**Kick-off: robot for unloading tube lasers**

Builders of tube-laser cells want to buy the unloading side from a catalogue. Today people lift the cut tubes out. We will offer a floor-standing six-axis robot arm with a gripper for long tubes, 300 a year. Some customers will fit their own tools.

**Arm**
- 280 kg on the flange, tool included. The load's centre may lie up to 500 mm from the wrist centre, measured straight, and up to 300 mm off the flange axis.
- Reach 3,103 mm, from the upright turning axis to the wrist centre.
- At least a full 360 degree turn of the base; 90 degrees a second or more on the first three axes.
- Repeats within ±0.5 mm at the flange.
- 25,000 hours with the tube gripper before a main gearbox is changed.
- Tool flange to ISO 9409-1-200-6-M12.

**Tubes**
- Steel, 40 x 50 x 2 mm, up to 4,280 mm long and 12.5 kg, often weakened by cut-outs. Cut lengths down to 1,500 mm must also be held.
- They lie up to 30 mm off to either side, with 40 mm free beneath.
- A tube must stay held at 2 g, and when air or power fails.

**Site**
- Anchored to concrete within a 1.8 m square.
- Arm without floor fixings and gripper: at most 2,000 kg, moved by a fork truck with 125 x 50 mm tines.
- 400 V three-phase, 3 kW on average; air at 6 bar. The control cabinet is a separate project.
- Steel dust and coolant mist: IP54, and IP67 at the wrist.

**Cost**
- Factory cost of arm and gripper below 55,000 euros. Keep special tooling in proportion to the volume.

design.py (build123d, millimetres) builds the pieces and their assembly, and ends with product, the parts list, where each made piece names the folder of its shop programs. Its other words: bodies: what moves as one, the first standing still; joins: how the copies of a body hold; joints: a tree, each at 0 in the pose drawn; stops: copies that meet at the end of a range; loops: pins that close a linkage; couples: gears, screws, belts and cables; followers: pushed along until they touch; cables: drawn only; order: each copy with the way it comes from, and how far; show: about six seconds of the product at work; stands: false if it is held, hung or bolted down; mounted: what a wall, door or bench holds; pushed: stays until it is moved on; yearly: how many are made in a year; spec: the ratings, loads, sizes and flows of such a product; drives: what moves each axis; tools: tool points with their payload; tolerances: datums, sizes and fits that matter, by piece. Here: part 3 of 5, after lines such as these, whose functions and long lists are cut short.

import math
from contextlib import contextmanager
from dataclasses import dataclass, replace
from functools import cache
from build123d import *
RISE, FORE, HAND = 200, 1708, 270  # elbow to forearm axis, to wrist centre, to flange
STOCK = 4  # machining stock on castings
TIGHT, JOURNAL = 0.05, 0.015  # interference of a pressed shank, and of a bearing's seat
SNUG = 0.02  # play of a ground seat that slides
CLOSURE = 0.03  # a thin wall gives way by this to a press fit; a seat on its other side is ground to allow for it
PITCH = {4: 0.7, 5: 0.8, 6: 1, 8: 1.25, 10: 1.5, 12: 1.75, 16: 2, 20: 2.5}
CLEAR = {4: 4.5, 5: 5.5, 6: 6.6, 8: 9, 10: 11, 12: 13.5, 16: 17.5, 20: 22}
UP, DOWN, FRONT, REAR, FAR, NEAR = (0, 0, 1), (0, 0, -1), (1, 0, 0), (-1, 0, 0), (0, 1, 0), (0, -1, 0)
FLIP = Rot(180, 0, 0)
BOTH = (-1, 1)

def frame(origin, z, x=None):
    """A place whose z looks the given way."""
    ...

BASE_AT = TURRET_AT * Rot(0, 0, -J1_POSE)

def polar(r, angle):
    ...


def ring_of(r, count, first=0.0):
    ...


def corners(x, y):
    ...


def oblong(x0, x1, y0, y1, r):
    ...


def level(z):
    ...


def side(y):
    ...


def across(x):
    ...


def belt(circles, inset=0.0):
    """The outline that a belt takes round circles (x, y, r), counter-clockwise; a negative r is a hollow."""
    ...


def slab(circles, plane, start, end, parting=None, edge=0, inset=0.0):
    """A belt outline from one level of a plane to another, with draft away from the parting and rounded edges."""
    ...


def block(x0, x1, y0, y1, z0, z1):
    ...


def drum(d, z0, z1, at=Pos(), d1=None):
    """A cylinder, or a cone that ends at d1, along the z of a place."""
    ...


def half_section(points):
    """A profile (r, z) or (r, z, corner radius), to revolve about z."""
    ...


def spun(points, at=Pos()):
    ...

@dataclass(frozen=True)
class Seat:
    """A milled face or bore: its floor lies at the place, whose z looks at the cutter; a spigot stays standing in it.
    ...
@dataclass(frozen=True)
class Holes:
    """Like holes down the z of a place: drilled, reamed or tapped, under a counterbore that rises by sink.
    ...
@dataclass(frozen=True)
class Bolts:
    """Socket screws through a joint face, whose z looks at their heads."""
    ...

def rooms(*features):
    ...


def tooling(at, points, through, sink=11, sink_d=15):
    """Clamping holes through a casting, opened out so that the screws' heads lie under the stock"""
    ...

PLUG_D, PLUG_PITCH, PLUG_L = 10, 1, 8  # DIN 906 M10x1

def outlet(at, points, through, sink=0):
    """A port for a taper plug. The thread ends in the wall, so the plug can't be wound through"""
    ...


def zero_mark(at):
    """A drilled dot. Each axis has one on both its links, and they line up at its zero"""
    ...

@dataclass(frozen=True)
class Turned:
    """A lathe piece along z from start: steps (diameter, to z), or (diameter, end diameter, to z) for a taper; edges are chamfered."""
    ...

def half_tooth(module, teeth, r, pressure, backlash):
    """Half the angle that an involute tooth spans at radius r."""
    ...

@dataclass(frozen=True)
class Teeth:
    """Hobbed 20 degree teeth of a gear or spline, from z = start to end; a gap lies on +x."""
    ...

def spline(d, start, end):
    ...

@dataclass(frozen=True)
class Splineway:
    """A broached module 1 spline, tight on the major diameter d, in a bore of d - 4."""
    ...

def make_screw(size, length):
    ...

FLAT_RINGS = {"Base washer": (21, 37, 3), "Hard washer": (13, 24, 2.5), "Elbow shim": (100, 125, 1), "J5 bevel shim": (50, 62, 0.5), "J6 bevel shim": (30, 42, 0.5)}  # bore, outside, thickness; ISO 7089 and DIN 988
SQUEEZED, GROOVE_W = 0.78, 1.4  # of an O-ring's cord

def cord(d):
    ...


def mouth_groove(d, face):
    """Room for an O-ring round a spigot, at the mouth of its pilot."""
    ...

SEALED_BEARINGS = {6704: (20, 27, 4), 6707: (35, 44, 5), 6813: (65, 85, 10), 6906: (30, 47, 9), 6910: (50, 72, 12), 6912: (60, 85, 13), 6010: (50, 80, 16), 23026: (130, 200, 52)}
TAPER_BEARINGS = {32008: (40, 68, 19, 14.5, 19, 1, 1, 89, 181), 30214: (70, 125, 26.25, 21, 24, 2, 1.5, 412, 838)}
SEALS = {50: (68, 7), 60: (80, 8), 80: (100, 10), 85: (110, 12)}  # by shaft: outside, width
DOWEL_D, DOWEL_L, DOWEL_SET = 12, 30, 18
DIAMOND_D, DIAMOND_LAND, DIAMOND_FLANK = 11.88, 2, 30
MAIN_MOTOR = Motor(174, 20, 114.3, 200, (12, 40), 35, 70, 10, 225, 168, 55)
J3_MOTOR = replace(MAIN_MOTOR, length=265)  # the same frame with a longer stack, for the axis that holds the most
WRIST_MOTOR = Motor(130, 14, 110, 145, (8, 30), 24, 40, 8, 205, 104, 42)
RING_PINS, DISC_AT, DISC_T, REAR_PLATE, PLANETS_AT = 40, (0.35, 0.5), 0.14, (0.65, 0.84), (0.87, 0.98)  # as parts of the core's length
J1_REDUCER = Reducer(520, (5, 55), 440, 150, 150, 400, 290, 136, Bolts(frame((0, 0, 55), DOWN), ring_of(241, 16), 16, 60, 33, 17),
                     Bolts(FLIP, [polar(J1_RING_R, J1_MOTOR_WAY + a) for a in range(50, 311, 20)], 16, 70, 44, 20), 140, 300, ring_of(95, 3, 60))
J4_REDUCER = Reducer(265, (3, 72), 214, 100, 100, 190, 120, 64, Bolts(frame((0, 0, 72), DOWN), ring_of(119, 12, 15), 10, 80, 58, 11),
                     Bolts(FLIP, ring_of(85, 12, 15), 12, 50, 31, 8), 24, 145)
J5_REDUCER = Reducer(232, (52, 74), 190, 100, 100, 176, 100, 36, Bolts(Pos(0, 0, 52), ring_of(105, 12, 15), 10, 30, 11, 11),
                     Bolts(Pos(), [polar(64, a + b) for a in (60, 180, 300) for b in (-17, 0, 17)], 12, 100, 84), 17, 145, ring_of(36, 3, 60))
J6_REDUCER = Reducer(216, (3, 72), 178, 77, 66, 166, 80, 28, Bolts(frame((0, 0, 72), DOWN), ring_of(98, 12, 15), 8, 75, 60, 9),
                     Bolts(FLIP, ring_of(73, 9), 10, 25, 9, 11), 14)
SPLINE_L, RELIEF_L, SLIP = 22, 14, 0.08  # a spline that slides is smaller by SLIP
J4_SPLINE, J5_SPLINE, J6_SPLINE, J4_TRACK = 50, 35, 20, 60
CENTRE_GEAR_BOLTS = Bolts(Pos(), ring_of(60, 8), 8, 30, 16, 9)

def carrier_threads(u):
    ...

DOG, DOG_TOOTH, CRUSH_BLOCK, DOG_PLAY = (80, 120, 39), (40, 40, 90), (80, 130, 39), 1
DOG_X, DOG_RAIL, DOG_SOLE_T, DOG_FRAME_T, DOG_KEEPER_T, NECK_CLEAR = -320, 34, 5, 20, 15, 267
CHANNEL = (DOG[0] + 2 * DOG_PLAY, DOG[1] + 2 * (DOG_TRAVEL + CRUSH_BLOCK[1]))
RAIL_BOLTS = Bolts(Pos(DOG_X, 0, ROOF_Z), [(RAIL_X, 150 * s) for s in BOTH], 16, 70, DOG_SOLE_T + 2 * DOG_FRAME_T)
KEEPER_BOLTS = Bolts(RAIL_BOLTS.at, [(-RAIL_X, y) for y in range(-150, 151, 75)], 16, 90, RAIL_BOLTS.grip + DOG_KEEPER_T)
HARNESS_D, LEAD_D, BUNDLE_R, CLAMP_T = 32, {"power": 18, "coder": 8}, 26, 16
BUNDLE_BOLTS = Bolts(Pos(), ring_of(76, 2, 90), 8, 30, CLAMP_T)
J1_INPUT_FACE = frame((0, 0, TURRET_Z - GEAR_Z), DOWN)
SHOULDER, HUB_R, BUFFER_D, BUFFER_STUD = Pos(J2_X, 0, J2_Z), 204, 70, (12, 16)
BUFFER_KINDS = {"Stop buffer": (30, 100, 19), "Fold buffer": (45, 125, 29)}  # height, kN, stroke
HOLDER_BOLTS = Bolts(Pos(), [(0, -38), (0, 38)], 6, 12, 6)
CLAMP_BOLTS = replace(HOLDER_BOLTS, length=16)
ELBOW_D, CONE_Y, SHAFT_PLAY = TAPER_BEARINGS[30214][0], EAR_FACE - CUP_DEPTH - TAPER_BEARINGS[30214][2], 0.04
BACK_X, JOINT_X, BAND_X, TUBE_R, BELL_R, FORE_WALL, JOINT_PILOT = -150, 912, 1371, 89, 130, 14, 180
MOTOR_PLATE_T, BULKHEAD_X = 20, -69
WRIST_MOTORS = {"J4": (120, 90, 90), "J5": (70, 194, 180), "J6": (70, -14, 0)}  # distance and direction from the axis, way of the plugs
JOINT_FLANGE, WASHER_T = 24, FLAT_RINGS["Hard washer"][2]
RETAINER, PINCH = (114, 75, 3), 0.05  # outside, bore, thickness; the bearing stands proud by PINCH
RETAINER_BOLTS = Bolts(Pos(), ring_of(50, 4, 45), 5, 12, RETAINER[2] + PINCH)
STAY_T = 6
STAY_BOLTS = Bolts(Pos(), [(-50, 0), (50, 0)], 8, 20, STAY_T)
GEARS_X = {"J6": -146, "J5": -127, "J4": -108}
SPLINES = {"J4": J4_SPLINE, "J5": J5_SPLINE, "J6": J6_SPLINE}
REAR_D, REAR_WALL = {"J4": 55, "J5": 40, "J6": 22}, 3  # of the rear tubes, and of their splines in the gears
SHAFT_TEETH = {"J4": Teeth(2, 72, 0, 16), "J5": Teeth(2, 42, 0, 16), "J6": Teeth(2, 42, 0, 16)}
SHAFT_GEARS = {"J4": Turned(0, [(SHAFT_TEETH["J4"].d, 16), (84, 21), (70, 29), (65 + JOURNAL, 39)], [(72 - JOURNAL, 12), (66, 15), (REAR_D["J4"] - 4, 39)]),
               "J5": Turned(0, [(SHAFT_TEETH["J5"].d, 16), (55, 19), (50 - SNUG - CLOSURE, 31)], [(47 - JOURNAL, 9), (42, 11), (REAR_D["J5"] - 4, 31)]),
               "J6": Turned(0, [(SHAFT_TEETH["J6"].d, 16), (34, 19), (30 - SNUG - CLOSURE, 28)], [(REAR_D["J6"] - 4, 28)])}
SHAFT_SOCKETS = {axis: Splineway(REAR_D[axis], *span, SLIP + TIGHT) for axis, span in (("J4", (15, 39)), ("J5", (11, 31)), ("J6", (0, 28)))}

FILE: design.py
PINION_TEETH = {axis: Teeth(2, WRIST_MOTORS[axis][0] - SHAFT_TEETH[axis].count, x - BACK_X + MOTOR_PLATE_T - 1, x - BACK_X + MOTOR_PLATE_T + 17) for axis, x in GEARS_X.items()}
PINION_HUB = 40
PINION_SCREW = Holes(frame((0, PINION_HUB / 2, 15), FAR), [(0, 0)], 8, 12, "tap")
PINIONS = {axis: Turned(7, [(PINION_HUB, teeth.start), (teeth.d, teeth.end)], [(WRIST_MOTOR.shaft, teeth.end)]) for axis, teeth in PINION_TEETH.items()}
J4_SOCKET, STUB_L = 106, 50
SHAFT_BORES = {"J4": 44.2, "J5": 27.2, "J6": 14}  # front tubes 50 x 2.9, 35 x 3.9 and 20 x 3, ground smaller by SHAFT_PLAY so that their bearings slide over them
SHAFT_ENDS = {"J4": BAND_X + J4_REDUCER.flange[1] - J4_SOCKET, "J5": FORE - 52, "J6": FORE - 26}
# Three sealed ball bearings, one inside the other at the forearm's joint, lift the shafts' whirling speed from 900 rpm to over 3400; they run
# at 2400 at most. There each shaft has a turned sleeve between its two tubes. The J5 and J6 bearings are pressed up to their sleeves'
# shoulders after welding, go in and come out with their shafts, and a long funnel leads each into the next sleeve's ground bore, where it floats.
MIDDLE_BEARINGS = {"J5": 6707, "J6": 6704}  # by the shaft that carries it
SLEEVE_SEATS = {"J4": SEALED_BEARINGS[6707][1], "J5": SEALED_BEARINGS[6704][1], "J6": 0}
SLEEVE_X, SLEEVE_L, SLEEVE_SHOULDER, SLEEVE_SPIGOT = JOINT_X - 41, 60, 30, 15
SHAFT_LENGTHS = {axis: end - STUB_L - SLEEVE_X - SLEEVE_L for axis, end in SHAFT_ENDS.items()}
REAR_LENGTHS = {axis: SLEEVE_X - x - SHAFT_SOCKETS[axis].start - STUB_L for axis, x in GEARS_X.items()}


# Ends and sleeves are welded into the tubes in a chamfer, between centres; the beads are dressed flush and the shaft straightened.
def shaft_stub(d, bore, tube_bore):
    return Turned(0, [(d - SLIP, SPLINE_L), (d - 5, SPLINE_L + RELIEF_L), (d - SLIP, STUB_L - 2.5), (d - SLIP, d - 4, STUB_L), (tube_bore - 0.1, STUB_L + 20)],
                  [(bore, STUB_L + 12), (bore, tube_bore - 2, STUB_L + 20)] * (bore > 20))


def shaft_sleeve(axis):
    d, rear, seat, end = SPLINES[axis], REAR_D[axis], SLEEVE_SEATS[axis], SLEEVE_L + SLEEVE_SPIGOT
    journal, journal_end = (d + JOURNAL, SLEEVE_SHOULDER + 6) if axis in MIDDLE_BEARINGS else (d - SNUG, SLEEVE_L - 4)
    return Turned(-SLEEVE_SPIGOT, [(rear - 2 * REAR_WALL - 0.1, 0), (rear - 4, rear, 2.5), (rear, SLEEVE_SHOULDER - 3), (min(rear, d + 3), SLEEVE_SHOULDER),
                                   (journal, journal_end), (journal, d - 4, SLEEVE_L), (SHAFT_BORES[axis] - 0.1, end)],
                  [(rear - 2 * REAR_WALL - 2, seat + SNUG, 20), (seat + SNUG, 44), (seat - 1, d - 12, 54), (d - 12, end)] * bool(seat), 0.3)


STUBS = {axis: shaft_stub(d, d - 12, SHAFT_BORES[axis]) for axis, d in SPLINES.items()}
REAR_STUBS = {axis: shaft_stub(d, SLEEVE_SEATS[axis] + 1, d - 2 * REAR_WALL) for axis, d in REAR_D.items()}
SLEEVES = {axis: shaft_sleeve(axis) for axis in SPLINES}


@cache
def make_shaft_gear(axis):
    with BuildPart() as gear:
        revolve(SHAFT_GEARS[axis].section(), Axis.Z)
        add(rooms(SHAFT_TEETH[axis], SHAFT_SOCKETS[axis]), mode=Mode.SUBTRACT)
    return gear.part


@cache
def make_pinion(axis):
    with BuildPart() as pinion:
        revolve(PINIONS[axis].section(), Axis.Z)
        add([*rooms(PINION_TEETH[axis], PINION_SCREW), WRIST_MOTOR.keyway(PINIONS[axis].start, PINION_TEETH[axis].end)], mode=Mode.SUBTRACT)
    return pinion.part


@cache
def make_shaft_end(axis):
    with BuildPart() as stub:
        revolve(STUBS[axis].section(), Axis.Z)
        add(spline(SPLINES[axis], 0, SPLINE_L).rooms(), mode=Mode.SUBTRACT)
    return stub.part


@cache
def make_rear_end(axis):
    with BuildPart() as stub:
        revolve(REAR_STUBS[axis].section(), Axis.Z)
        add(spline(REAR_D[axis], 0, SPLINE_L).rooms(), mode=Mode.SUBTRACT)
    return stub.part


@cache
def make_shaft_sleeve(axis):
    with BuildPart() as sleeve:
        revolve(SLEEVES[axis].section(), Axis.Z)
    return sleeve.part


@cache
def make_rear_tube(axis):
    with BuildPart() as tube:
        with BuildSketch():
            Circle(REAR_D[axis] / 2)
            Circle(REAR_D[axis] / 2 - REAR_WALL, mode=Mode.SUBTRACT)
        extrude(amount=REAR_LENGTHS[axis])
    return tube.part


@cache
def make_shaft_tube(axis):
    with BuildPart() as tube:
        with BuildSketch():
            Circle((SPLINES[axis] - SHAFT_PLAY) / 2)
            Circle(SHAFT_BORES[axis] / 2, mode=Mode.SUBTRACT)
        extrude(amount=SHAFT_LENGTHS[axis])
    return tube.part


# ---------------------------------------------------------------- wrist (origin where the three axes meet)
WRIST_FACE = FORE - BAND_X - J4_REDUCER.flange[1]
NECK_R, NECK_BORE, BARREL_R, BARREL, TRUNNION_D, CARTRIDGE_D = 61, 97, 80, (-78, 66), 65, 104
BACKWARD = frame((0, 0, 0), REAR)
J5_AT = frame((0, BARREL[0], 0), NEAR)
WRIST_SEATS = [Seat("J4 face", BACKWARD * Pos(0, 0, WRIST_FACE), 2 * BELL_R + 6), Seat("J4 pilot", BACKWARD * Pos(0, 0, WRIST_FACE - 12), J4_REDUCER.pilot, 13, mouth=12), Seat("cartridge bore", BACKWARD * Pos(0, 0, WRIST_FACE - 40), CARTRIDGE_D, 29, mouth=28),
               Seat("J5 face", J5_AT, 2 * BARREL_R + 6), Seat("J5 pilot", J5_AT * Pos(0, 0, -18), J5_REDUCER.pilot, 19, mouth=18),
               Seat("trunnion face", frame((0, BARREL[1], 0), FAR), 110), Seat("trunnion bore", frame((0, 38, 0), FAR), TRUNNION_D, 29, mouth=28)]
# Grease from the J5 cover's nipple passes the reducer and its carrier's three ports, then the four bevels, and leaves here
WRIST_OUTLET = outlet(frame((BARREL_R, 0, 0), FRONT), [(20, 0)], 30)
WRIST_HOLES = [J4_REDUCER.carrier_bolts.on(BACKWARD * Pos(0, 0, WRIST_FACE)).clear, J5_REDUCER.carrier_bolts.on(J5_AT).tapped, WRIST_OUTLET,
               zero_mark(frame((12 - WRIST_FACE, BELL_R, 0), FAR)), zero_mark(frame((-130, -NECK_R, 0), NEAR))]


@cache
def wrist_body_casting():
    near, far = BARREL[0] - STOCK, BARREL[1] + STOCK
    with BuildPart() as body:
        add(spun([(0, 20), (NECK_R, 20), (NECK_R, 200, 60), (76, 231, 10), (BELL_R, 231, 8), (BELL_R, WRIST_FACE + STOCK), (0, WRIST_FACE + STOCK)], BACKWARD))
        add(spun([(0, near), (BARREL_R, near), (BARREL_R, far - 6, 5), (52, far - 6), (50, far), (0, far)], frame((0, 0, 0), FAR)))
        add(spun([(0, near), (46, near), (46, -62), (54, -62, 4), (54, 42, 4), (TRUNNION_D / 2 - STOCK, 42), (TRUNNION_D / 2 - STOCK, far), (0, far)], frame((0, 0, 0), FAR)), mode=Mode.SUBTRACT)  # gear room
        add(drum(NECK_BORE, 28, 300, BACKWARD), mode=Mode.SUBTRACT)
    return body.part


def make_wrist_body():
    with BuildPart() as body:
        add(wrist_body_casting())
        add(rooms(*WRIST_SEATS), mode=Mode.SUBTRACT)
        add(rooms(*WRIST_HOLES), mode=Mode.SUBTRACT)
    return body.part


@dataclass(frozen=True)
class MitreTeeth:
    """Straight stub teeth of a 1 : 1 bevel pair, 20 degrees, with the cones' apex at the origin; a gap lies on +x."""
    module: float
    count: int
    backlash: float = 0.12  # off each wheel, with room for what the quench moves

    def gap(self):
        """The gap's corners on the back cone, from tip to tip."""
        m, cone = self.module, self.module * self.count / math.sqrt(2)
        half_gap = lambda r: r * (math.pi * m / (2 * cone) - half_tooth(m, 2 * cone / m, r, math.radians(20), self.backlash))
        outline = [(r, half_gap(r)) for r in (cone + height * m for height in (1, 0.75, 0.5, 0.25, 0, -0.25, -0.5, -0.75))]
        r, w = outline[-1]
        outline += [(r - down, half) for half, down in (polar(w, angle) for angle in (26, 52, 77))]  # a full round root
        flank = [(*polar(r / math.sqrt(2), math.degrees(w / r) * math.sqrt(2)), m * self.count - r / math.sqrt(2)) for r, w in outline]
        return flank + [(x, -y, z) for x, y, z in flank[::-1]]

    def rooms(self):
        flat = [(x / z, y / z) for x, y, z in self.gap()]
        flat += [(1.4, flat[-1][1]), (1.4, flat[0][1])]
        rim = [Vector(x, y, 1) * self.module * self.count for x, y in flat]
        room = Solid(Shell([Face(Wire.make_polygon(face)) for face in (rim, *([Vector(), b, a] for a, b in zip(rim, rim[1:] + rim[:1])))]))
        return [Rot(0, 0, 360 * k / self.count) * room for k in range(self.count)]


# Gears and sleeves of the wrist, with z measured from the bevels' apex
# A shim behind each bevel that has its own bearing is chosen at assembly, and sets the mesh. The shop can't lap or grind
# bevel teeth, so they are milled finely, and polished in the tumbler after hardening
J5_MITRE, J6_MITRE = MitreTeeth(4, 22), MitreTeeth(4, 15)
J5_BEVEL = Turned(36.5, [(80.7, 92, 41.6), (92, 54), (55, 55.5), (50 + JOURNAL, 74)], [(64.5, 39), (47 - JOURNAL, 48), (42, 52), (J5_SPLINE - 4, 74)])
J6_BEVEL = Turned(21, [(48.8, 63, 27.1), (63, 37), (34, 38.5), (30 + JOURNAL, 50)], [(38, 24), (J6_SPLINE - 4, 50)])
J5_BEVEL_SOCKET, J6_BEVEL_SOCKET = Splineway(J5_SPLINE, 52, 74), Splineway(J6_SPLINE, 24, 50)
CARTRIDGE = Turned(56, [(84, WRIST_FACE - 36), (CARTRIDGE_D + 2 * TIGHT, WRIST_FACE - 12), (118, WRIST_FACE - 4.5)], [(72 - JOURNAL, 68), (66, WRIST_FACE - 4.5)])
# The bevel's bearing slides into the trunnion's nose, which closes on it when the trunnion is pressed home
TRUNNION_COLLAR = TRUNNION_D + 6
TRUNNION = Turned(39, [(TRUNNION_D + TIGHT, BARREL[1]), (TRUNNION_COLLAR, 72), (66, 74), (60 + JOURNAL, 87)], [(47 - JOURNAL + CLOSURE, 48), (42, 78), (47 - JOURNAL, 87)])
SIDE_TEETH = Teeth(2, 33, 89, 103)
SIDE_PITCH = SIDE_TEETH.module * SIDE_TEETH.count
SIDE_GEAR, SIDE_SOCKET = Turned(78, [(30 + JOURNAL, 87), (34, 89), (SIDE_TEETH.d, 103)], [(J6_SPLINE - 4, 103)]), Splineway(J6_SPLINE, 78, 103)
IDLER = Turned(89, [(SIDE_TEETH.d, 103)], [(47 - JOURNAL, 100), (42, 103)])
IDLER_PIN = Turned(71, [(20 + TIGHT, 86), (34, 91), (30 + JOURNAL, 100)])
CROSS_NECK = (37, 91)  # the splines are tight in the gears' bodies only, and leave the thin hubs in the bearings free
CROSS_SPLINES = [spline(J6_SPLINE, 26, CROSS_NECK[0]), spline(J6_SPLINE, CROSS_NECK[1], 103)]
CROSS_SHAFT = Turned(26, [(J6_SPLINE, CROSS_NECK[0]), (J6_SPLINE - 5, CROSS_NECK[1]), (J6_SPLINE, 103)])


@cache
def make_j5_bevel_gear():
    with BuildPart() as gear:
        revolve(J5_BEVEL.section(), Axis.Z)
        add(rooms(J5_MITRE, J5_BEVEL_SOCKET), mode=Mode.SUBTRACT)
    return gear.part


@cache
def make_j6_bevel_gear():
    with BuildPart() as gear:
        revolve(J6_BEVEL.section(), Axis.Z)
        add(rooms(J6_MITRE, J6_BEVEL_SOCKET), mode=Mode.SUBTRACT)
    return gear.part


def make_bevel_cartridge():
    with BuildPart() as sleeve:
        revolve(CARTRIDGE.section(), Axis.Z)
    return sleeve.part


@cache
def make_trunnion():
    with BuildPart() as sleeve:
        revolve(TRUNNION.section(), Axis.Z)
    return sleeve.part


@cache
def make_side_gear():
    with BuildPart() as gear:
        revolve(SIDE_GEAR.section(), Axis.Z)
        add(rooms(SIDE_TEETH, SIDE_SOCKET), mode=Mode.SUBTRACT)
    return gear.part


def make_idler_gear():
    with BuildPart() as gear:
        revolve(IDLER.section(), Axis.Z)
        add(SIDE_TEETH.rooms(), mode=Mode.SUBTRACT)
    return gear.part


def make_idler_pin():
    with BuildPart() as pin:
        revolve(IDLER_PIN.section(), Axis.Z)
    return pin.part


@cache
def make_cross_shaft():
    with BuildPart() as shaft:
        revolve(CROSS_SHAFT.section(), Axis.Z)
        add(rooms(*CROSS_SPLINES), mode=Mode.SUBTRACT)
    return shaft.part


# Tilt housing: a fork round the barrel, with the J5 reducer in its near ring and the J6 gear train in its far side
FLANGE_T, RING_R, RING_Y, CASE_Y, CASE_FLOOR = 20, 125, (-140, -83), (70, 108), 86
J6_AT = Pos(0, 0, FLANGE_T - HAND)
TILT_FOOT = FLANGE_T - HAND + J6_REDUCER.flange[1]
SIDE_AXES = [frame((0, 0, -k * SIDE_PITCH), FAR, REAR) for k in range(3)]  # cross shaft, idler, side shaft
CASE_OUTLINE = oblong(-62, 62, TILT_FOOT + 1, 62, 22)
CASE_COVER_AT = frame((0, CASE_Y[1], 0), FAR, REAR)
CASE_COVER_T, CASE_BOLTS = 4, Bolts(Pos(), [(53 * s, z) for s in BOTH for z in (38, -60, -156)], 6, 16, 4)
CASE_NIPPLE = Holes(Pos(0, 0, CASE_COVER_T), [(32, -33)], 6, 7, "tap")
TILT_SEATS = [Seat("J5 flange seat", J5_AT * Pos(0, 0, J5_REDUCER.flange[0]), J5_REDUCER.flange_d + 1, 11), Seat("J5 pilot", J5_AT * Pos(0, 0, 4), J5_REDUCER.body_d, 49, mouth=48),
              Seat("cover face", CASE_COVER_AT * Pos(0, -58), 270), Seat("pivot bearing", SIDE_AXES[0] * Pos(0, 0, CASE_Y[0] - 1), 85 - JOURNAL, 19, mouth=15), Seat("idler boss", SIDE_AXES[1] * Pos(0, 0, CASE_FLOOR), 42),
              Seat("trunnion collar", SIDE_AXES[2] * Pos(0, 0, BARREL[1]), TRUNNION_COLLAR + 1, 43), Seat("trunnion bore", SIDE_AXES[2] * Pos(0, 0, 36), TRUNNION_D, 31, mouth=30),
              Seat("J6 face", frame((0, 0, TILT_FOOT), DOWN), 300), Seat("J6 pilot", frame((0, 0, TILT_FOOT + 6), DOWN), J6_REDUCER.body_d, 7, mouth=6)]
TILT_CLAMPS = tooling(frame((0, RING_Y[0], 0), NEAR), [polar(106, a) for a in (0, 90, 180)], 58, 17)
TILT_OUTLET = outlet(frame((62, 96, -110), FRONT), [(0, 0)], 27)
J6_NIPPLE = Holes(Pos(0, -50, -2 * SIDE_PITCH) * Rot(0, 71, 0) * Pos(0, 0, 48), [(0, 0)], 6, 16, "tap")  # feeds the last bevels and the J6 reducer
TILT_HOLES = [TILT_OUTLET, J6_NIPPLE, zero_mark(Pos(0, RING_Y[1] - 18, RING_R)), zero_mark(frame((110, 0, TILT_FOOT + 10), FRONT)),
              J5_REDUCER.case_bolts.on(J5_AT).tapped, replace(J6_REDUCER.case_bolts.on(J6_AT).tapped, depth=28), CASE_BOLTS.on(CASE_COVER_AT).tapped, Holes(SIDE_AXES[1] * Pos(0, 0, CASE_FLOOR), [(0, 0)], 20, 18, "ream")]


@cache
def tilt_housing_casting():
    shaft_z, foot = -2 * SIDE_PITCH, TILT_FOOT - STOCK
    with BuildPart() as housing:
        add(spun([(0, RING_Y[0]), (RING_R, RING_Y[0], 3), (RING_R, RING_Y[1], 10), (0, RING_Y[1])], frame((0, 0, 0), FAR)))
        add(slab(oblong(-82, 82, foot + 6, -40, 10), side, -120, RING_Y[1] - 2, edge=6))
        add(slab([(x, y, 24) for x, y in ((86, 40), (44, 84), (-44, 84), (-86, 40), (-86, -40), (-59, -98), (59, -98), (86, -40))], level, foot, TILT_FOOT + 20, foot, 4))
        add(slab([(0, shaft_z, 45), (-48, foot + 18, 10), (48, foot + 18, 10)], side, -100, 80) & block(-100, 100, -100, 80, foot + 2, 0))
        add(slab(CASE_OUTLINE, side, CASE_Y[0], CASE_Y[1] + STOCK))
        add(slab([(0, 0, 45), (0, shaft_z + 6, 38)], side, CASE_FLOOR - 2, 120), mode=Mode.SUBTRACT)  # gear rooms
        add([drum(38, CASE_Y[0], CASE_FLOOR + 3, SIDE_AXES[1]), *J6_NIPPLE.bosses(16, 6)])
        add([drum(J5_REDUCER.body_d - 2 * STOCK, 0, 70, J5_AT), drum(J5_REDUCER.flange_d - 2 * STOCK, J5_REDUCER.flange[0] + STOCK, 70, J5_AT), drum(85 - 2 * STOCK, 60, 100, SIDE_AXES[0])], mode=Mode.SUBTRACT)
        add([drum(TRUNNION_D - 2 * STOCK, 0, 100, SIDE_AXES[2]), drum(71, -70, 38, SIDE_AXES[2]), drum(68, foot - 1, shaft_z)], mode=Mode.SUBTRACT)
    return housing.part


def make_tilt_housing():
    with BuildPart() as housing:
        add(tilt_housing_casting())
        add(rooms(*TILT_SEATS), mode=Mode.SUBTRACT)
        add(rooms(*TILT_CLAMPS, *TILT_HOLES), mode=Mode.SUBTRACT)
    return housing.part


def make_gear_cover():
    with BuildPart() as cover:
        with BuildSketch():
            add(Face(belt(CASE_OUTLINE)))
            with Locations(*CASE_BOLTS.points):
                Circle(CLEAR[CASE_BOLTS.size] / 2, mode=Mode.SUBTRACT)
        extrude(amount=CASE_COVER_T)
        add(CASE_NIPPLE.rooms(), mode=Mode.SUBTRACT)
    return cover.part


J5_COVER_L = 66
J5_COVER_BOLTS = Bolts(Pos(0, 0, J5_REDUCER.flange[1]), ring_of(105, 6), 6, 55, 44, 24)
J5_COVER_SEATS = [Seat("rim", FLIP, 240), Seat("pilot", Pos(0, 0, 14) * FLIP, J5_REDUCER.body_d, 15), mouth_groove(J5_REDUCER.body_d, FLIP)]
J5_COVER_HOLES = [replace(J5_COVER_BOLTS, at=Pos()).clear]
J5_COVER_NIPPLE = Holes(Pos(0, 0, J5_COVER_L), [(0, 0)], 6, 12, "tap")


@cache
def j5_cover_casting():
    with BuildPart() as cover:
        revolve(half_section([(92, -STOCK), (111.5, -STOCK), (112, 0), (105, J5_COVER_L, 14), (0, J5_COVER_L), (0, J5_COVER_L - 6), (98, J5_COVER_L - 6, 9), (98, 14), (92.5, 9)]), Axis.Z)
        top = J5_COVER_BOLTS.grip + 3
        add([spun([(0, -STOCK), (10.5, -STOCK), (11, 0), (9.5, top), (0, top)], Pos(x, y)) - drum(200, -10, 60) for x, y in J5_COVER_BOLTS.points])
    return cover.part


def make_j5_cover():
    with BuildPart() as cover:
        add(j5_cover_casting())
        add(rooms(*J5_COVER_SEATS, *J5_COVER_HOLES, J5_COVER_NIPPLE), mode=Mode.SUBTRACT)
    return cover.part


# Tool flange: ISO 9409-1-200-6-M12, face on z = 0
TOOL_FLANGE = Turned(0, [(250, 11), (250, 232, FLANGE_T)], [(125, 8), (J6_REDUCER.pilot, FLANGE_T)], 1)
ADAPTER_T, ADAPTER_BORE = 20, 100
CENTRING_RING = Turned(-14, [(ADAPTER_BORE + TIGHT, 0), (125 - 0.03, 7)], [(80, 7)], 1)  # centres the gripper in the flange's 125 H7
TOOL_BOLTS, TOOL_DOWEL = Bolts(FLIP, ring_of(100, 6, 30), 12, 40, ADAPTER_T + WASHER_T), [(100, 0)]
FLANGE_HOLES = [J6_REDUCER.carrier_bolts.on(Pos(0, 0, FLANGE_T)).clear, replace(TOOL_BOLTS.tapped, depth=FLANGE_T + 4), Holes(FLIP, TOOL_DOWEL, DOWEL_D, FLANGE_T + 1, "ream"),
                zero_mark(frame((TOOL_FLANGE.outer[0][0] / 2, 0, 6), FRONT))]


def make_tool_flange():
    with BuildPart() as flange:
        revolve(TOOL_FLANGE.section(), Axis.Z)
        add(rooms(*FLANGE_HOLES), mode=Mode.SUBTRACT)
    return flange.part


def make_centring_ring():
    with BuildPart() as ring:
        revolve(CENTRING_RING.section(), Axis.Z)
    return ring.part


# ---------------------------------------------------------------- conduit holders and cable clamps
CONDUIT_D, CONDUIT_OFF, HOLDER_H = 44, 92, 37
LEADS_ACROSS = {"power": 5, "coder": -10}
HOLDER_EYES = {"Conduit holder": [(0, CONDUIT_D + 1)], "Harness clamp": [(0, HARNESS_D)], "Lead clamp": [(LEADS_ACROSS[kind], d) for kind, d in LEAD_D.items()]}
# Flat stays, x along the forearm: outline, the screws that hold them, and where the holder stands
STAYS = {"rear": (oblong(-20, 20, -CONDUIT_OFF - 48, 54, 8), Bolts(Pos(), [(0, -36), (0, 36)], 10, 20, STAY_T), Pos(0, -CONDUIT_OFF, STAY_T)),
         "front": ([(60, 8, 12), (-60, 8, 12), (-60, -8, 12), (125, -CONDUIT_OFF - 40, 10), (144, -CONDUIT_OFF - 40, 10), (144, -54, 10)], STAY_BOLTS, Pos(138, -CONDUIT_OFF, STAY_T))}


@cache
def make_conduit_stay(which):
    outline, bolts, holder = STAYS[which]
    with BuildPart() as stay:
        with BuildSketch():
            add(Face(belt(outline)))
            with Locations(*bolts.points):
                Circle(CLEAR[bolts.size] / 2, mode=Mode.SUBTRACT)
        extrude(amount=STAY_T)
        add(HOLDER_BOLTS.on(holder).tapped.rooms(), mode=Mode.SUBTRACT)
    return stay.part


@cache
def make_holder(name):
    eye, inside = frame((0, 0, HOLDER_H), FRONT), max(2 * abs(y) + d for y, d in HOLDER_EYES[name])
    with BuildPart() as holder:
        add([slab(oblong(-14, 14, -46, 46, 6), level, 0, HOLDER_BOLTS.grip), block(-12, 12, -16, 16, 0, 26), drum(inside + 13, -14, 14, eye)])
        add([*(drum(d, -14, 14, eye * Pos(y, 0)) for y, d in HOLDER_EYES[name]), *HOLDER_BOLTS.clear.rooms()], mode=Mode.SUBTRACT)
    return holder.part


# ---------------------------------------------------------------- gripper (origin on the tool flange, y along the tube)
FRAME_HALF, FRAME_L, FRAME_TOP, PROFILE, ADAPTER_L = 205, 2530, -55, (50, 100), 450
BEAM_X, BEAM_Z, CROSS_L = FRAME_HALF - PROFILE[0] / 2, FRAME_TOP - PROFILE[1] / 2, 2 * (FRAME_HALF - PROFILE[0])
CROSS_Y = [y * s for y in (FRAME_L / 2 - PROFILE[0] / 2, 810) for s in BOTH]
MODULES_Y = (-1135, 0, 1135)
PORTS = [(0, -25), (0, 25)]  # the profile's screw ports
RISER_Y, SLOT_LIP, SLOT_DEPTH, SLOT_BAR = (-180, -60, 60, 180), 5, 14, (18, 8)
RISER_BOLTS = Bolts(Pos(0, 0, FRAME_TOP - SLOT_LIP), [(BEAM_X * s, y) for s in BOTH for y in RISER_Y], 8, 60, 52, 8)
SLIDE_Z, SLIDE, YOKE_Z, LIFT, CARRIER_T = -100, (60, 258, 108), -247, 40, 15
# A beam lies along its own z; its x looks out of the frame and its y up or down
CROSS_BOLTS = Bolts(frame((-PROFILE[0] / 2, 0, 0), FRONT), [(v, y) for y in CROSS_Y for _, v in PORTS], 12, 60, 36)
SLIDE_BOLTS = Bolts(frame((FRAME_HALF, 0, BEAM_Z - 25), REAR), [(-55, 0), (55, 0)], 10, 55, 36)
BEAM_AT = frame((BEAM_X, 0, BEAM_Z), NEAR)
BEAM_HOLES = [CROSS_BOLTS.clear, *(SLIDE_BOLTS.on(BEAM_AT.inverse() * Pos(0, y)).clear for y in MODULES_Y)]
BEAM_HOLES += [Holes(holes.at * Pos(0, 0, SLOT_DEPTH), holes.points, 20, 11) for holes in BEAM_HOLES]  # the heads pass the slot's lips
CROSS_HOLES = [Holes(frame((0, 0, s * CROSS_L / 2), (0, 0, s)), PORTS, 12, 28, "tap") for s in BOTH]
ADAPTER_HOLES = [RISER_BOLTS.clear, TOOL_BOLTS.clear, Holes(Pos(), TOOL_DOWEL, DOWEL_D, ADAPTER_T + 1, "ream")]
ADAPTER_SEAT = Seat("ring seat", Pos(0, 0, -ADAPTER_T - 0.5), ADAPTER_BORE, ADAPTER_T + 1, mouth=ADAPTER_T + 0.5)
RISER_HOLES = [Holes(Pos(0, 0, -ADAPTER_T), [(0, y) for y in RISER_Y], CLEAR[8], -FRAME_TOP - ADAPTER_T + 1)]
DUCT_BOLTS = Bolts(frame((-PROFILE[0] / 2, 0, -40), REAR), [(-120, 0), (120, 0)], 6, 55, 42)
SLOT_BAR_HOLES = Holes(Pos(), [(0, y) for y in RISER_Y], 8, 12, "tap")


def profile_section():
    """Outline and hollows of the 50 x 100 slotted profile."""
    w, h = PROFILE[0] / 2, PROFILE[1] / 2
    slot = [(-5, 0), (-5, SLOT_LIP), (-9.5, SLOT_LIP), (-9.5, SLOT_DEPTH), (9.5, SLOT_DEPTH), (9.5, SLOT_LIP), (5, SLOT_LIP), (5, 0)]
    outline = []
    for way, half, reach, places in ((0, w, h, [0]), (90, h, w, [-25, 25]), (180, w, h, [0]), (270, h, w, [-25, 25])):
        c, s = polar(1, way)
        edge = [(2 - half, 0), *((at + u, v) for at in places for u, v in slot), (half - 2, 0)]
        outline += [(round(u * c - (v - reach) * s, 3), round(u * s + (v - reach) * c, 3)) for u, v in edge]
    return outline, [corners(21.5, 12), *([(x + u, y + v) for u, v in ring_of(5, 16)] for x, y in PORTS)]


def profile_face():
    outline, hollows = profile_section()
    return Face(Wire.make_polygon(outline), [Wire.make_polygon(h) for h in hollows])


@cache
def make_frame_beam():
    with BuildPart() as beam:
        extrude(profile_face(), FRAME_L / 2, both=True)
        add(rooms(*BEAM_HOLES), mode=Mode.SUBTRACT)
    return beam.part


@cache
def make_cross_beam():
    with BuildPart() as beam:
        extrude(profile_face(), CROSS_L / 2, both=True)
        add(rooms(*CROSS_HOLES), mode=Mode.SUBTRACT)
    return beam.part


@cache
def make_end_cap():
    with BuildPart() as cap:
        add([slab(oblong(-PROFILE[0] / 2, PROFILE[0] / 2, -PROFILE[1] / 2, PROFILE[1] / 2, 3), level, 0, 4, 0, 1.5), *(drum(9.85, -10, 0, Pos(x, y)) for x, y in PORTS)])
    return cap.part


def adapter_plate_blank():
    with BuildPart() as plate:
        with BuildSketch():
            RectangleRounded(2 * FRAME_HALF, ADAPTER_L, 12)
            Circle((ADAPTER_BORE - STOCK) / 2, mode=Mode.SUBTRACT)
        extrude(amount=-ADAPTER_T)
    return plate.part


def make_adapter_plate():
    with BuildPart() as plate:
        add(adapter_plate_blank())
        add(rooms(ADAPTER_SEAT, *ADAPTER_HOLES), mode=Mode.SUBTRACT)
    return plate.part


@cache
def make_riser():
    with BuildPart() as riser:
        add(block(-PROFILE[0] / 2, PROFILE[0] / 2, -ADAPTER_L / 2, ADAPTER_L / 2, FRAME_TOP, -ADAPTER_T))
        add(rooms(*RISER_HOLES, DUCT_BOLTS.tapped), mode=Mode.SUBTRACT)
    return riser.part


@cache
def make_slot_bar():
    with BuildPart() as bar:
        Box(SLOT_BAR[0], ADAPTER_L, SLOT_BAR[1], align=(Align.CENTER, Align.CENTER, Align.MAX))
        add(SLOT_BAR_HOLES.rooms(), mode=Mode.SUBTRACT)
    return bar.part


SLOT_NUT_HOLE = Holes(Pos(), [(0, 0)], 6, SLOT_BAR[1], "tap")


@cache
def make_slot_nut():
    with BuildPart() as nut:
        Box(SLOT_BAR[0], 20, SLOT_BAR[1], align=(Align.CENTER, Align.CENTER, Align.MAX))
        add(SLOT_NUT_HOLE.rooms(), mode=Mode.SUBTRACT)
    return nut.part


SLIDE_X = FRAME_HALF + SLIDE[0] / 2
GUIDES = [Pos(SLIDE_X, y) for y in (-98, 98)]
YOKE_BOLTS = Bolts(frame((SLIDE_X, 0, YOKE_Z), DOWN), [(8, -60), (8, 60)], 10, 30, CARRIER_T)
GRIPPER, GRIPPER_TOP, TUBE = (450, 190, 78), YOKE_Z - CARRIER_T, (40, 4280, 50)
JAW_STROKE, JAW_RESERVE = 52, 8  # to open from the tube, and left to squeeze it
GRIPPER_BOLTS = Bolts(Pos(0, 0, GRIPPER_TOP), corners(110, 45), 10, 30, CARRIER_T)
JAW_Z, FINGER_T, TUBE_Z = GRIPPER_TOP - GRIPPER[2], 10, -540
LIP_X, LIP_Z, FINGER_TIP = TUBE[0] / 2 - 11, TUBE_Z - 2, -572
FINGER_OUTLINE = [(TUBE[0] / 2, JAW_Z - 2), (TUBE[0] / 2, LIP_Z), (LIP_X, LIP_Z), (LIP_X, LIP_Z - 8), (TUBE[0] / 2, FINGER_TIP), (62, FINGER_TIP), (80, -432), (205, JAW_Z - 36), (205, JAW_Z - 2)]

FINGER_WINDOW = [(50, JAW_Z - 42), (50, JAW_Z - 88), (150, JAW_Z - 42)]
JAW_PORT, CHECK_VALVE_H = outlet(Pos(0, 0, GRIPPER_TOP), [(-30, 0)], 14), 40
FINGER_POINTS = [(x, JAW_Z - 17) for x in (36, 136)]
FINGER_BOLTS = [Bolts(frame((0, s * GRIPPER[1] / 2, 0), (0, s, 0)), [(x, -s * z) for x, z in FINGER_POINTS], 8, 25, FINGER_T) for s in BOTH]


@cache
def make_slide_body():
    low = SLIDE_Z - SLIDE[2]
    with BuildPart() as body:
        add(slab(oblong(FRAME_HALF, FRAME_HALF + SLIDE[0], -SLIDE[1] / 2, SLIDE[1] / 2, 5), level, low, SLIDE_Z))
        face = FRAME_HALF + SLIDE[0]
        add([block(face - 12, face, -70, 70, low + 16, SLIDE_Z - 20), *(block(face - 4, face, y - 3, y + 3, low + 12, SLIDE_Z - 12) for y in (-108, -88, 88, 108))], mode=Mode.SUBTRACT)
        add(drum(54, low, SLIDE_Z, Pos(SLIDE_X, 0)))
        outline = oblong(FRAME_HALF, face, -SLIDE[1] / 2, SLIDE[1] / 2, 5)
        add(slab(outline, level, SLIDE_Z - 9, SLIDE_Z - 8, inset=-1) - slab(outline, level, SLIDE_Z - 9, SLIDE_Z - 8, inset=1), mode=Mode.SUBTRACT)  # seam of the top plate
        add([Pos(SLIDE_X + x, y, SLIDE_Z) * make_screw(6, 6) for x, y in corners(20, 118) + corners(20, 60)])
        add([drum(40.1, SLIDE_Z - 30 - LIFT, SLIDE_Z - 15, Pos(SLIDE_X, 0)), drum(16.1, low, SLIDE_Z - 15, Pos(SLIDE_X, 0)), *(drum(25.1, low, SLIDE_Z, at) for at in GUIDES)], mode=Mode.SUBTRACT)
        add(SLIDE_BOLTS.tapped.rooms(), mode=Mode.SUBTRACT)
    return body.part


@cache
def make_slide_yoke():
    with BuildPart() as yoke:
        add(slab(oblong(FRAME_HALF, FRAME_HALF + SLIDE[0], -SLIDE[1] / 2, SLIDE[1] / 2, 10), level, YOKE_Z, YOKE_Z + 20))
        add([drum(16, YOKE_Z, SLIDE_Z - 20, Pos(SLIDE_X, 0)), drum(40, SLIDE_Z - 30, SLIDE_Z - 15, Pos(SLIDE_X, 0)), *(drum(25, YOKE_Z, SLIDE_Z + 8, at) for at in GUIDES)])
        add(YOKE_BOLTS.tapped.rooms(), mode=Mode.SUBTRACT)
    return yoke.part


CARRIER_HOLES = [GRIPPER_BOLTS.clear, YOKE_BOLTS.clear, YOKE_BOLTS.on(Rot(0, 0, 180)).clear]


@cache
def make_carrier_plate():
    with BuildPart() as plate:
        with BuildSketch(level(GRIPPER_TOP)):
            RectangleRounded(2 * SLIDE_X + 44, GRIPPER[1] - 20, 10)
            SlotOverall(160, 70, mode=Mode.SUBTRACT)
        extrude(amount=CARRIER_T)
        add(rooms(*CARRIER_HOLES), mode=Mode.SUBTRACT)
    return plate.part


JAW_X = (TUBE[0] / 2 + 2, 150)
# A rack on each jaw and a pinion between them keep the pair centred; they are drawn at their pitch lines
RACK_X, RACK_Z, RACK_W, SYNC_D = (-70, 40), (JAW_Z + 42, JAW_Z + 56), 12, 30


def jaw_guide(start, end, gap):
    return [block(start, end, -30 - gap, 30 + gap, JAW_Z - 2, JAW_Z + 14), block(start, end, -55 - gap, 55 + gap, JAW_Z + 14 - gap, JAW_Z + 40 + gap)]


@cache
def make_gripper_body():
    with BuildPart() as body:
        add(slab(oblong(-GRIPPER[0] / 2, GRIPPER[0] / 2, -GRIPPER[1] / 2, GRIPPER[1] / 2, 8), level, JAW_Z, GRIPPER_TOP))
        add([Rot(0, 0, a) * room for a in (0, 180) for room in jaw_guide(JAW_X[0] - JAW_RESERVE, JAW_X[1] + JAW_STROKE, 0.05)], mode=Mode.SUBTRACT)
        rack_room = block(RACK_X[0] - JAW_RESERVE - 1, RACK_X[1] + JAW_STROKE + 1, SYNC_D / 2 - 1, SYNC_D / 2 + RACK_W + 0.1, RACK_Z[0] - 3, RACK_Z[1] + 0.1)
        add([rack_room, Rot(0, 0, 180) * rack_room, *sync_pinion(0.05)], mode=Mode.SUBTRACT)
        add(rooms(GRIPPER_BOLTS.tapped, JAW_PORT), mode=Mode.SUBTRACT)
    return body.part


@cache
def make_check_valve():
    with BuildPart() as valve:  # in the jaws' closing port; only pressure in the opening line, or its button, lets the air out
        with BuildSketch():
            RegularPolygon(8.5, 6, major_radius=False)
        extrude(amount=22)
        add([drum(PLUG_D, -PLUG_L, 0), drum(15, 22, CHECK_VALVE_H), drum(9, -12, 16, frame((0, 0, 29), FAR))])
    return valve.part


def sync_pinion(gap):
    return [drum(SYNC_D - 0.2 + 10 * gap, RACK_Z[0] - gap, RACK_Z[1] + gap), drum(12 + gap, RACK_Z[0] - 14 - gap, RACK_Z[1] + 14 + gap)]


@cache
def make_gripper_pinion():
    with BuildPart() as pinion:
        add(sync_pinion(0))
    return pinion.part


@cache
def make_gripper_jaw():
    with BuildPart() as jaw:
        add([block(*JAW_X, -GRIPPER[1] / 2, GRIPPER[1] / 2, JAW_Z - 30, JAW_Z - 2), *jaw_guide(*JAW_X, 0)])
        add([block(*RACK_X, SYNC_D / 2, SYNC_D / 2 + RACK_W, *RACK_Z), block(JAW_X[0], RACK_X[1], SYNC_D / 2, SYNC_D / 2 + RACK_W, JAW_Z + 30, RACK_Z[1])])
        add(rooms(*(bolts.tapped for bolts in FINGER_BOLTS)), mode=Mode.SUBTRACT)
    return jaw.part


@cache
def make_finger():
    with BuildPart() as finger:
        with BuildSketch() as outline:
            Polygon(*FINGER_OUTLINE, align=None)
            Polygon(*FINGER_WINDOW, align=None, mode=Mode.SUBTRACT)
            lip = outline.vertices().filter_by_position(Axis.Y, LIP_Z - 9, LIP_Z + 1)
            fillet(outline.vertices() - lip, 6)
            fillet(outline.vertices().filter_by_position(Axis.Y, LIP_Z - 9, LIP_Z + 1), 1.5)
            with Locations(*FINGER_POINTS):
                Circle(CLEAR[8] / 2, mode=Mode.SUBTRACT)
        extrude(amount=FINGER_T)
    return finger.part


def make_workpiece():
    w, length, h = TUBE
    tooth = 52
    crest = [(y + k * tooth / 2, TUBE_Z + h + 4 + 28 * k) for y in range(-length // 2, length // 2 - tooth, tooth) for k in (0, 1)]
    with BuildPart() as tube:  # a laser-cut section with one saw-toothed edge
        add(block(-w / 2, w / 2, -length / 2, length / 2, TUBE_Z, TUBE_Z + h))
        add(block(2 - w / 2, w / 2 - 2, -length / 2, length / 2, TUBE_Z + 2, TUBE_Z + h - 2), mode=Mode.SUBTRACT)
        with BuildSketch(across(-w / 2)):
            Polygon((-length / 2, TUBE_Z + h), (length / 2, TUBE_Z + h), *crest[::-1], align=None)
        extrude(amount=2)
    return tube.part


# Trays across the frame: one for the valves and the signal block, one for the air vessel
TRAY, TRAY_T, TRAYS_Y = (2 * FRAME_HALF - 10, 400), 8, (-560, 480)
TRAY_BOLTS = Bolts(Pos(0, 0, -SLOT_LIP), corners(BEAM_X, 150), 6, 20, TRAY_T + SLOT_LIP)
FITTING_BOLTS = Bolts(Pos(), [(0, -180), (0, 180)], 6, 16, 8)
FITTINGS_AT = [Pos(x, 0, TRAY_T) for x in (-85, 85)]
TRAY_HOLES = [FITTING_BOLTS.on(at).tapped for at in FITTINGS_AT]


@cache
def make_tray():
    with BuildPart() as tray:
        with BuildSketch():
            RectangleRounded(*TRAY, 10)
            RectangleRounded(CROSS_L, TRAY[1] - 80, 15, mode=Mode.SUBTRACT)
            with Locations(*TRAY_BOLTS.points):
                Circle(CLEAR[6] / 2, mode=Mode.SUBTRACT)
        extrude(amount=TRAY_T)
        add(rooms(*TRAY_HOLES), mode=Mode.SUBTRACT)
    return tray.part


PORTS_Y, GLAND_H = range(-125, 126, 50), 85
VALVES_Y = range(-140, 141, 40)  # lift and jaws of each module, the rod clamps, the safety exhaust


def make_valve_terminal():
    with BuildPart() as valves:
        add([slab(oblong(-60, 60, -192, 192, 6), level, 0, FITTING_BOLTS.grip), slab(oblong(-58, 58, -168, 168, 6), level, 6, 45)])
        add([slab(oblong(-52, 52, y - 17, y + 17, 4), level, 45, 82) for y in VALVES_Y])
        add(FITTING_BOLTS.clear.rooms(), mode=Mode.SUBTRACT)
    return valves.part


def make_signal_block():
    with BuildPart() as signals:
        add([slab(oblong(-34, 34, -192, 192, 6), level, 0, FITTING_BOLTS.grip), slab(oblong(-32, 32, -168, 168, 8), level, 6, 42, 6, 4)])
        add([*(drum(15, 42, 56, Pos(0, y)) for y in PORTS_Y[:-1]), drum(CONDUIT_D + 10, 42, GLAND_H, Pos(0, PORTS_Y[-1]))])
        add(FITTING_BOLTS.clear.rooms(), mode=Mode.SUBTRACT)
    return signals.part


def make_air_vessel():
    with BuildPart() as vessel:
        add(spun([(0, -165), (10, -165), (10, -150), (36, -150, 22), (36, 150, 22), (10, 150), (10, 165), (0, 165)], frame((0, 0, 56), FAR)))
        add([slab(oblong(-16, 16, -192, 192, 6), level, 0, FITTING_BOLTS.grip), *(block(-14, 14, y - 10, y + 10, 6, 26) for y in (-100, 100))])
        add(FITTING_BOLTS.clear.rooms(), mode=Mode.SUBTRACT)
    return vessel.part


DUCT_Y, DUCT_Z = (-600, 420), (-62, -14)


def make_cable_duct():
    x = -PROFILE[0] / 2
    with BuildPart() as duct:
        add(slab(oblong(x - DUCT_BOLTS.grip, x, *DUCT_Z, 3), side, *DUCT_Y))
        add([slab(oblong(x - DUCT_BOLTS.grip + 2, x - 2, -34, -16, 1), side, *DUCT_Y), slab(oblong(x - DUCT_BOLTS.grip + 2, x - 2, -60, -46, 1), side, *DUCT_Y)], mode=Mode.SUBTRACT)
        add(DUCT_BOLTS.clear.rooms(), mode=Mode.SUBTRACT)
    return duct.part


DUCT_CLIPS_Y = (-415, -250, -155, 0, 250)


@cache
def make_duct_clip():
    x = -PROFILE[0] / 2
    outline = oblong(x - DUCT_BOLTS.grip, x, *DUCT_Z, 3)
    with BuildPart() as clip:
        add(slab(outline, side, -4, 4, inset=-1.5))
        add([slab(outline, side, -4, 4), block(x - 3, x + 2, -4, 4, DUCT_Z[0] - 2, DUCT_Z[1] + 2)], mode=Mode.SUBTRACT)
    return clip.part


COMB_BOLTS = Bolts(Pos(0, 0, -SLOT_LIP), [(0, -150), (0, 150)], 6, 16, SLOT_LIP + 4)
COMBS_AT = [frame((CROSS_L / 2, 1025 * s, BEAM_Z + 25), REAR, UP) for s in BOTH]


@cache
def make_slotted_duct():
    with BuildPart() as duct:
        add(block(-20, 20, -180, 180, 0, 40))
        add([block(-18, 18, -180, 180, 4, 40), *(block(-20, 20, y - 6, y + 6, 10, 40) for y in range(-165, 166, 30))], mode=Mode.SUBTRACT)
        add(COMB_BOLTS.clear.rooms(), mode=Mode.SUBTRACT)
    return duct.part


# ---------------------------------------------------------------- what the pieces are
YELLOW, GREY, BLACK, RED = "#e8bd0c paint", "#38383a paint", "#17171a paint", "#a3122a plastic"
IRON, ALLOY, GEAR_STEEL, SHAFT_STEEL, MILD, PLATE_ALU = "ductile iron", "aluminium A356", "case-hardening steel 16MnCr5", "alloy steel 42CrMo4", "mild steel S235", "aluminium 6061-T6"
MADE = {
    ("structural steel S355", "#b4b2a8 paint"): ["Floor plate"],
    ("cast iron", GREY): ["Base"],
    (IRON, YELLOW): ["Turret", "Cheek plate", "Lower arm", "Crank", "Crank drum", "Rod", "Tail", "Wrist body", "Tilt housing"],
    (ALLOY, YELLOW): ["Forearm", "Forearm extension", "J5 cover"],
    (PLATE_ALU, YELLOW): ["Motor plate"],
    (MILD, YELLOW): ["Cable cover", "Connector bracket", "Gear cover", "Rear conduit stay", "Front conduit stay"],
    (MILD, GREY): ["Connector panel"],
    ("structural steel S355", GREY): ["Dog sole", "Dog frame", "Dog keeper"],
    (SHAFT_STEEL, "blackened steel"): ["Stop dog"],
    (MILD, "steel"): ["Bearing retainer"],
    (MILD, BLACK): ["Fork pocket", "Pocket plate"],
    ("steel C45", BLACK): ["Elbow cap", "Tool flange"],
    ("steel C45", "steel"): ["Cable pipe"],
    (GEAR_STEEL, "steel"): ["J5 pinion", "J6 pinion", "J5 shaft gear", "J6 shaft gear", "J5 bevel gear", "J6 bevel gear", "Side gear", "Idler gear"],
    (SHAFT_STEEL, "steel"): ["Centre gear", "J1 pinion", "J4 pinion", "J4 shaft gear", "Crank journal", "Elbow bush", "Elbow spacer", "Elbow disc", "Stop pin", "Rod pin", "Rod spacer", "Pin sleeve", "Trunnion", "Idler pin", "Cross shaft"],
    ("structural steel S355", "steel"): ["Bevel cartridge", "Centring ring", *(f"{axis} {part}" for axis in SPLINES for part in ("rear end", "rear tube", "shaft sleeve", "shaft tube", "shaft end"))],
    (SHAFT_STEEL, "ground steel"): ["Elbow shaft"],
    ("aluminium 6063-T6", "aluminium"): ["Frame beam", "Cross beam"],
    (PLATE_ALU, "aluminium"): ["Adapter plate", "Riser", "Carrier plate", "Tray"],
    (MILD, "zinc steel"): ["Slot bar", "Finger", "Zero plate"],
}
PIECES = {name: {"folder": name.lower().replace(" ", "_"), "material": material, "finish": finish} for (material, finish), names in MADE.items() for name in names}


def buy(name, sold_as, material, finish, grams, *tapped, stud=None):
    threads = [thread for holes in tapped for thread in holes.threads()]
    threads += [{"male": True, "d": stud[0], "pitch": PITCH[stud[0]], "from": [0, 0, 0], "to": [0, 0, -stud[1]]}] if stud else []
    PIECES[name] = {"bought": sold_as, "material": material, "finish": finish, "grams": round(grams), **({"threads": threads} if threads else {})}


# ---------------------------------------------------------------- assembly, step by step
PLACES, BODIES, JOINS, STEPS = {}, {"base": []}, [], [[]]


def way(at, direction=UP):
    """A direction of a place, in the product's frame."""
    return [round(c, 6) for c in (at * Pos(*direction)).position - at.position]


def copy_of(piece, body, at):
    PLACES.setdefault(piece, []).append(at)
    BODIES.setdefault(body, []).append(name := f"{piece}-{len(PLACES[piece])}")
    return name


def step(names, direction, travel):
    STEPS[-1].append({"put": list(names), **({"from": direction, "travel": travel} if STEPS[-1] else {})})


def put(piece, body, at, comes=UP, travel=60, onto=None, join="press"):
    """Fits one copy, which comes from that side of its own place."""
    step([name := copy_of(piece, body, at)], way(at, comes), travel)
    JOINS.extend([[name, onto, join]] * bool(onto))
    return name


@contextmanager
def built_aside(name, at, *moves):
    """A group that is built on the bench; moves lead from its place outward."""
    STEPS.append([])
    yield
    steps = STEPS.pop()
    STEPS[-1] += [{"group": name, "steps": steps}, {"put": ["@" + name], "path": [way(at, move) for move in moves]}]


# Screws are class 12.9, tightened by torque with thread locker, which also seals the threads that reach a grease room.
# Heads that bear on bare aluminium get half the torque, which keeps them under 250 MPa.
# The flat joints of the crank drum, motor plate, gear cover and elbow caps get flange sealant. Neither is drawn
def screw_in(bolts, body, at=Pos(), singly=False, extra=0):
    PIECES[piece := f"Screw M{bolts.size}x{bolts.length}"] = {"bought": f"ISO4762 M{bolts.size}x{bolts.length}", "finish": "blackened steel"}
    screws = [copy_of(piece, body, at * place) for place in bolts.clear.places]
    for names in zip(screws) if singly else [screws]:
        step(names, way(at * bolts.at), bolts.length + max(bolts.sink + 5, extra))


def fit_washers(bolts, body, at):
    buy("Hard washer", "hardened washer 13 x 24 x 2.5, 300 HV, ISO 7089", "hardened steel", "blackened steel", 6)
    for place in bolts.clear.places:
        put("Hard washer", body, at * place * Pos(0, 0, -WASHER_T), UP, 20)


def fit_bearing(number, at, outer, inner, comes=UP, travel=70):
    """outer, inner: the body of each ring and the copy that it is pressed onto, if that is there yet."""
    bore, d, w, *_ = (SEALED_BEARINGS | TAPER_BEARINGS)[number]
    kind = "taper roller" if number in TAPER_BEARINGS else "sealed spherical roller" if number == 23026 else "sealed ball"
    sold_as = f"{kind} bearing {number}{' C4' * (number // 100 in (68, 69))}{' C2' * (number == 23026)}, {bore} x {d} x {w}"
    rings = []
    weights = TAPER_BEARINGS[number][-2:] if number in TAPER_BEARINGS else [(d * d - bore * bore) * w / 450] * 2
    for ring, (body, seat), grams in zip(("outer", "inner"), (outer, inner), weights):
        buy(piece := f"Bearing {number} {ring} ring", sold_as, "bearing steel 100Cr6", "ground steel", grams)
        rings.append(copy_of(piece, body, at))
        JOINS.extend([[rings[-1], seat, "press"]] * bool(seat))
    step(rings, way(at, comes), travel)
    return rings


def fit_seal(shaft, body, at, housing, comes=UP):
    buy(f"Seal {shaft}", f"rotary shaft seal {shaft} x {SEALS[shaft][0]} x {SEALS[shaft][1]}, type AS, {'fkm' if shaft == J4_TRACK else 'nbr'}", "rubber", "black rubber", 0.7 * shaft)
    put(f"Seal {shaft}", body, at, comes, 70, housing)


def fit_nipple(holes, body, at):
    buy("Grease nipple", "grease nipple M6, DIN 71412 A, straight", "steel", "zinc steel", 3, stud=(6, 5.5))
    put("Grease nipple", body, at * holes.places[0], UP, 25)


def fit_o_ring(d, body, at, comes=UP):
    """at: the middle of the ring."""
    PIECES[piece := f"O-ring {d}"] = {"bought": f"ORING {d}x{cord(d)}"}
    put(piece, body, at, comes, 20)


def seal_face(d, body, face, comes=UP):
    fit_o_ring(d, body, face * Pos(0, 0, SQUEEZED * cord(d) / 2), comes)


def seal_mouth(d, body, face):
    fit_o_ring(d, body, face * Pos(0, 0, -GROOVE_W * cord(d) / 2))


def seal_case(u, body, at):
    seal_face(u.body_d, body, at * u.case_bolts.at)


def fit_set_screws(holes, body, at):
    """They lock the pinions."""
    PIECES[piece := f"Set screw M{holes.d}"] = {"bought": f"ISO4026 M{holes.d}x{holes.d}", "finish": "blackened steel"}
    step([copy_of(piece, body, at * place) for place in holes.places], way(at * holes.at), 20)


PLUG_THREAD = {"male": True, "d": PLUG_D, "pitch": PLUG_PITCH, "from": [0, 0, 0], "to": [0, 0, -PLUG_L]}


def fit_plugs(holes, body, at):
    buy("Taper plug", "taper screw plug DIN906 M10x1, steel, hexagon socket 5", MILD, "blackened steel", 4)
    PIECES["Taper plug"]["threads"] = [{**PLUG_THREAD, "taper": "1:16"}]
    step([copy_of("Taper plug", body, at * place) for place in holes.places], way(at * holes.at), 20)


def fit_shim(piece, body, at, comes):
    bore, d, t = FLAT_RINGS[piece]
    buy(piece, f"shim ring {bore} x {d} x {t}, steel, DIN 988", "steel", "steel", (d * d - bore * bore) * t / 162)
    put(piece, body, at, comes, 30)


def fit_dowels(points, body, at, housing, diamonds=0):
    """diamonds: how many, from the end, are diamond pins. They line up on the first dowel or, without one, on the spigot at the origin."""
    PIECES["Dowel"] = {"bought": f"ISO2338 {DOWEL_D}x{DOWEL_L}"}
    buy("Diamond pin", f"diamond locating pin {DOWEL_D} m6 x {DOWEL_L}, head {DIAMOND_D} with {DIAMOND_LAND} mm lands, hardened and ground", "hardened steel", "ground steel", 22)
    rounds = len(points) - diamonds
    x0, y0 = points[0] if rounds else (0, 0)
    for x, y in points[:rounds]:
        put("Dowel", body, at * Pos(x, y, -DOWEL_SET), UP, 35, housing)
    for x, y in points[rounds:]:
        put("Diamond pin", body, at * frame((x, y, -DOWEL_SET), UP, (x - x0, y - y0, 0)), UP, 35, housing)


def fit_retainer(at):
    put("Bearing retainer", "forearm", at * Pos(0, 0, PINCH), UP, 80)
    screw_in(RETAINER_BOLTS, "forearm", at)


def fit_buffers(piece, holes, body, at):
    height, force, stroke = BUFFER_KINDS[piece]
    buy(piece, f"crash buffer {BUFFER_D} x {height}, {force} kN over {stroke} mm, aluminium honeycomb in a polyurethane jacket, on a steel disc with M12 stud", "aluminium", "black rubber", 150 + 3 * height, stud=BUFFER_STUD)
    step([copy_of(piece, body, at * place) for place in holes.places], way(at * holes.at), 30)


def fit_bundle_clamp(body, at, turned, *moves):
    buy("Bundle clamp", "split cable clamp with rubber insert for 1 x 32, 3 x 18 and 3 x 8 mm", "PA6", "black plastic", 160)
    STEPS[-1].append({"put": [copy_of("Bundle clamp", body, at * turned)], "path": [way(at, move) for move in moves]})
    screw_in(BUNDLE_BOLTS, body, at)


def fit_clamp(piece, body, at):
    buy(piece, f"split cable clamp with rubber insert for {' and '.join(str(d) for _, d in HOLDER_EYES[piece])} mm", "PA6", "black plastic", 50)
    put(piece, body, at, UP, 30)
    screw_in(CLAMP_BOLTS, body, at)


def fit_motor(m, at, body, rotor_body, turned=0.0):
    """Gives the copies of the housing and the rotor."""
    size, rating, brake, kg = {MAIN_MOTOR: ("Main", "5.5 kW 40 Nm", 70, 30), J3_MOTOR: ("J3", "7 kW 50 Nm", 70, 36), WRIST_MOTOR: ("Wrist", "2.7 kW 12 Nm", 20, 13)}[m]
    parts = [("housing", "aluminium", BLACK, 0.2), ("rotor", "steel", "steel", 0.25), ("stator", "electrical steel and copper", "copper", 0.42), ("brake", "steel", "zinc steel", 0.115),
             ("encoder board", "FR4", "green plastic", 0.003), ("encoder cap", "PBT-GF30", RED, 0.012)]
    names = []
    for part, material, finish, share in parts:
        buy(f"{size} motor {part}", f"AC servo motor 400 V {rating} 4000 rpm with 90 V {brake} Nm spring brake and absolute encoder", material, finish, 1000 * kg * share)
        names.append(copy_of(f"{size} motor {part}", *((rotor_body, at * Rot(0, 0, turned)) if part == "rotor" else (body, at))))
    step(names, way(at, DOWN), 90)
    return names[:2]


def fit_reducer(u, name, case_at, at, case_body, carrier_body, input_body, turned=0.0):
    """Case and carrier stand at the angles of their own links. Gives the copies of the input, the case and the carrier."""
    sold_as = f"two-stage cycloidal reducer {u.flange_d} x {u.length} with main bearings and seal, {RATIOS[name]} : 1"
    for part, finish, share, tapped in (("case", BLACK, 0.33, [J5_COVER_BOLTS.tapped] * (u is J5_REDUCER)), ("carrier", "blackened steel", 0.4, carrier_threads(u)),
                                        ("input", "steel", 0.03, [CENTRE_GEAR_BOLTS.on(J1_INPUT_FACE).tapped] * (u is J1_REDUCER)), ("disc", "ground steel", 0.09, []), ("crankshaft", "ground steel", 0.02, [])):
        buy(f"{name} reducer {part}", sold_as, "hardened steel", finish, 1000 * u.kg * share, *tapped)
    names = [copy_of(f"{name} reducer input", input_body, at * Rot(0, 0, turned)), copy_of(f"{name} reducer case", case_body, case_at), copy_of(f"{name} reducer carrier", carrier_body, at)]
    names += [copy_of(f"{name} reducer disc", carrier_body, at * Pos(s * u.throw, 0, z * u.core)) for z, s in zip(DISC_AT, BOTH)]
    names += [copy_of(f"{name} reducer crankshaft", carrier_body, at * Pos(x, y)) for x, y in ring_of(u.crank_r, 3)]
    step(names, way(at, DOWN), u.length + 130)
    if u.ring:
        seal_face(u.ring, carrier_body, at, DOWN)
    return names[:3]


RATIOS = {"J1": 55, "J2": 228, "J3": 240, "J4": 115, "J5": 115, "J6": 67}  # of the reducers alone
MOTORS, REDUCERS = {}, {}
CLAMP_OVER = Pos(0, 0, CLAMP_T) * FLIP  # in the base the bundle comes from the screws' side


def fit_j1_stop(at):
    put("Dog sole", "base", at * Pos(0, 0, -DOG_SOLE_T))
    frames = [put("Dog frame", "base", at * Pos(0, 0, z)) for z in (0, DOG_FRAME_T)]
    screw_in(RAIL_BOLTS, "base", BASE_AT)
    buy("Crush block", "crash absorber 80 x 39 x 130, 115 kN over 85 mm, pre-crushed aluminium honeycomb with face sheets", "aluminium", "aluminium", 220)
    for s in BOTH:
        put("Crush block", "base", at * Pos(0, s * (CHANNEL[1] - CRUSH_BLOCK[1]) / 2), UP, 60, frames[0], "glue")
    put("Stop dog", "stop dog", at)
    put("Dog keeper", "base", at * Pos(0, 0, 2 * DOG_FRAME_T))
    screw_in(KEEPER_BOLTS, "base", BASE_AT)
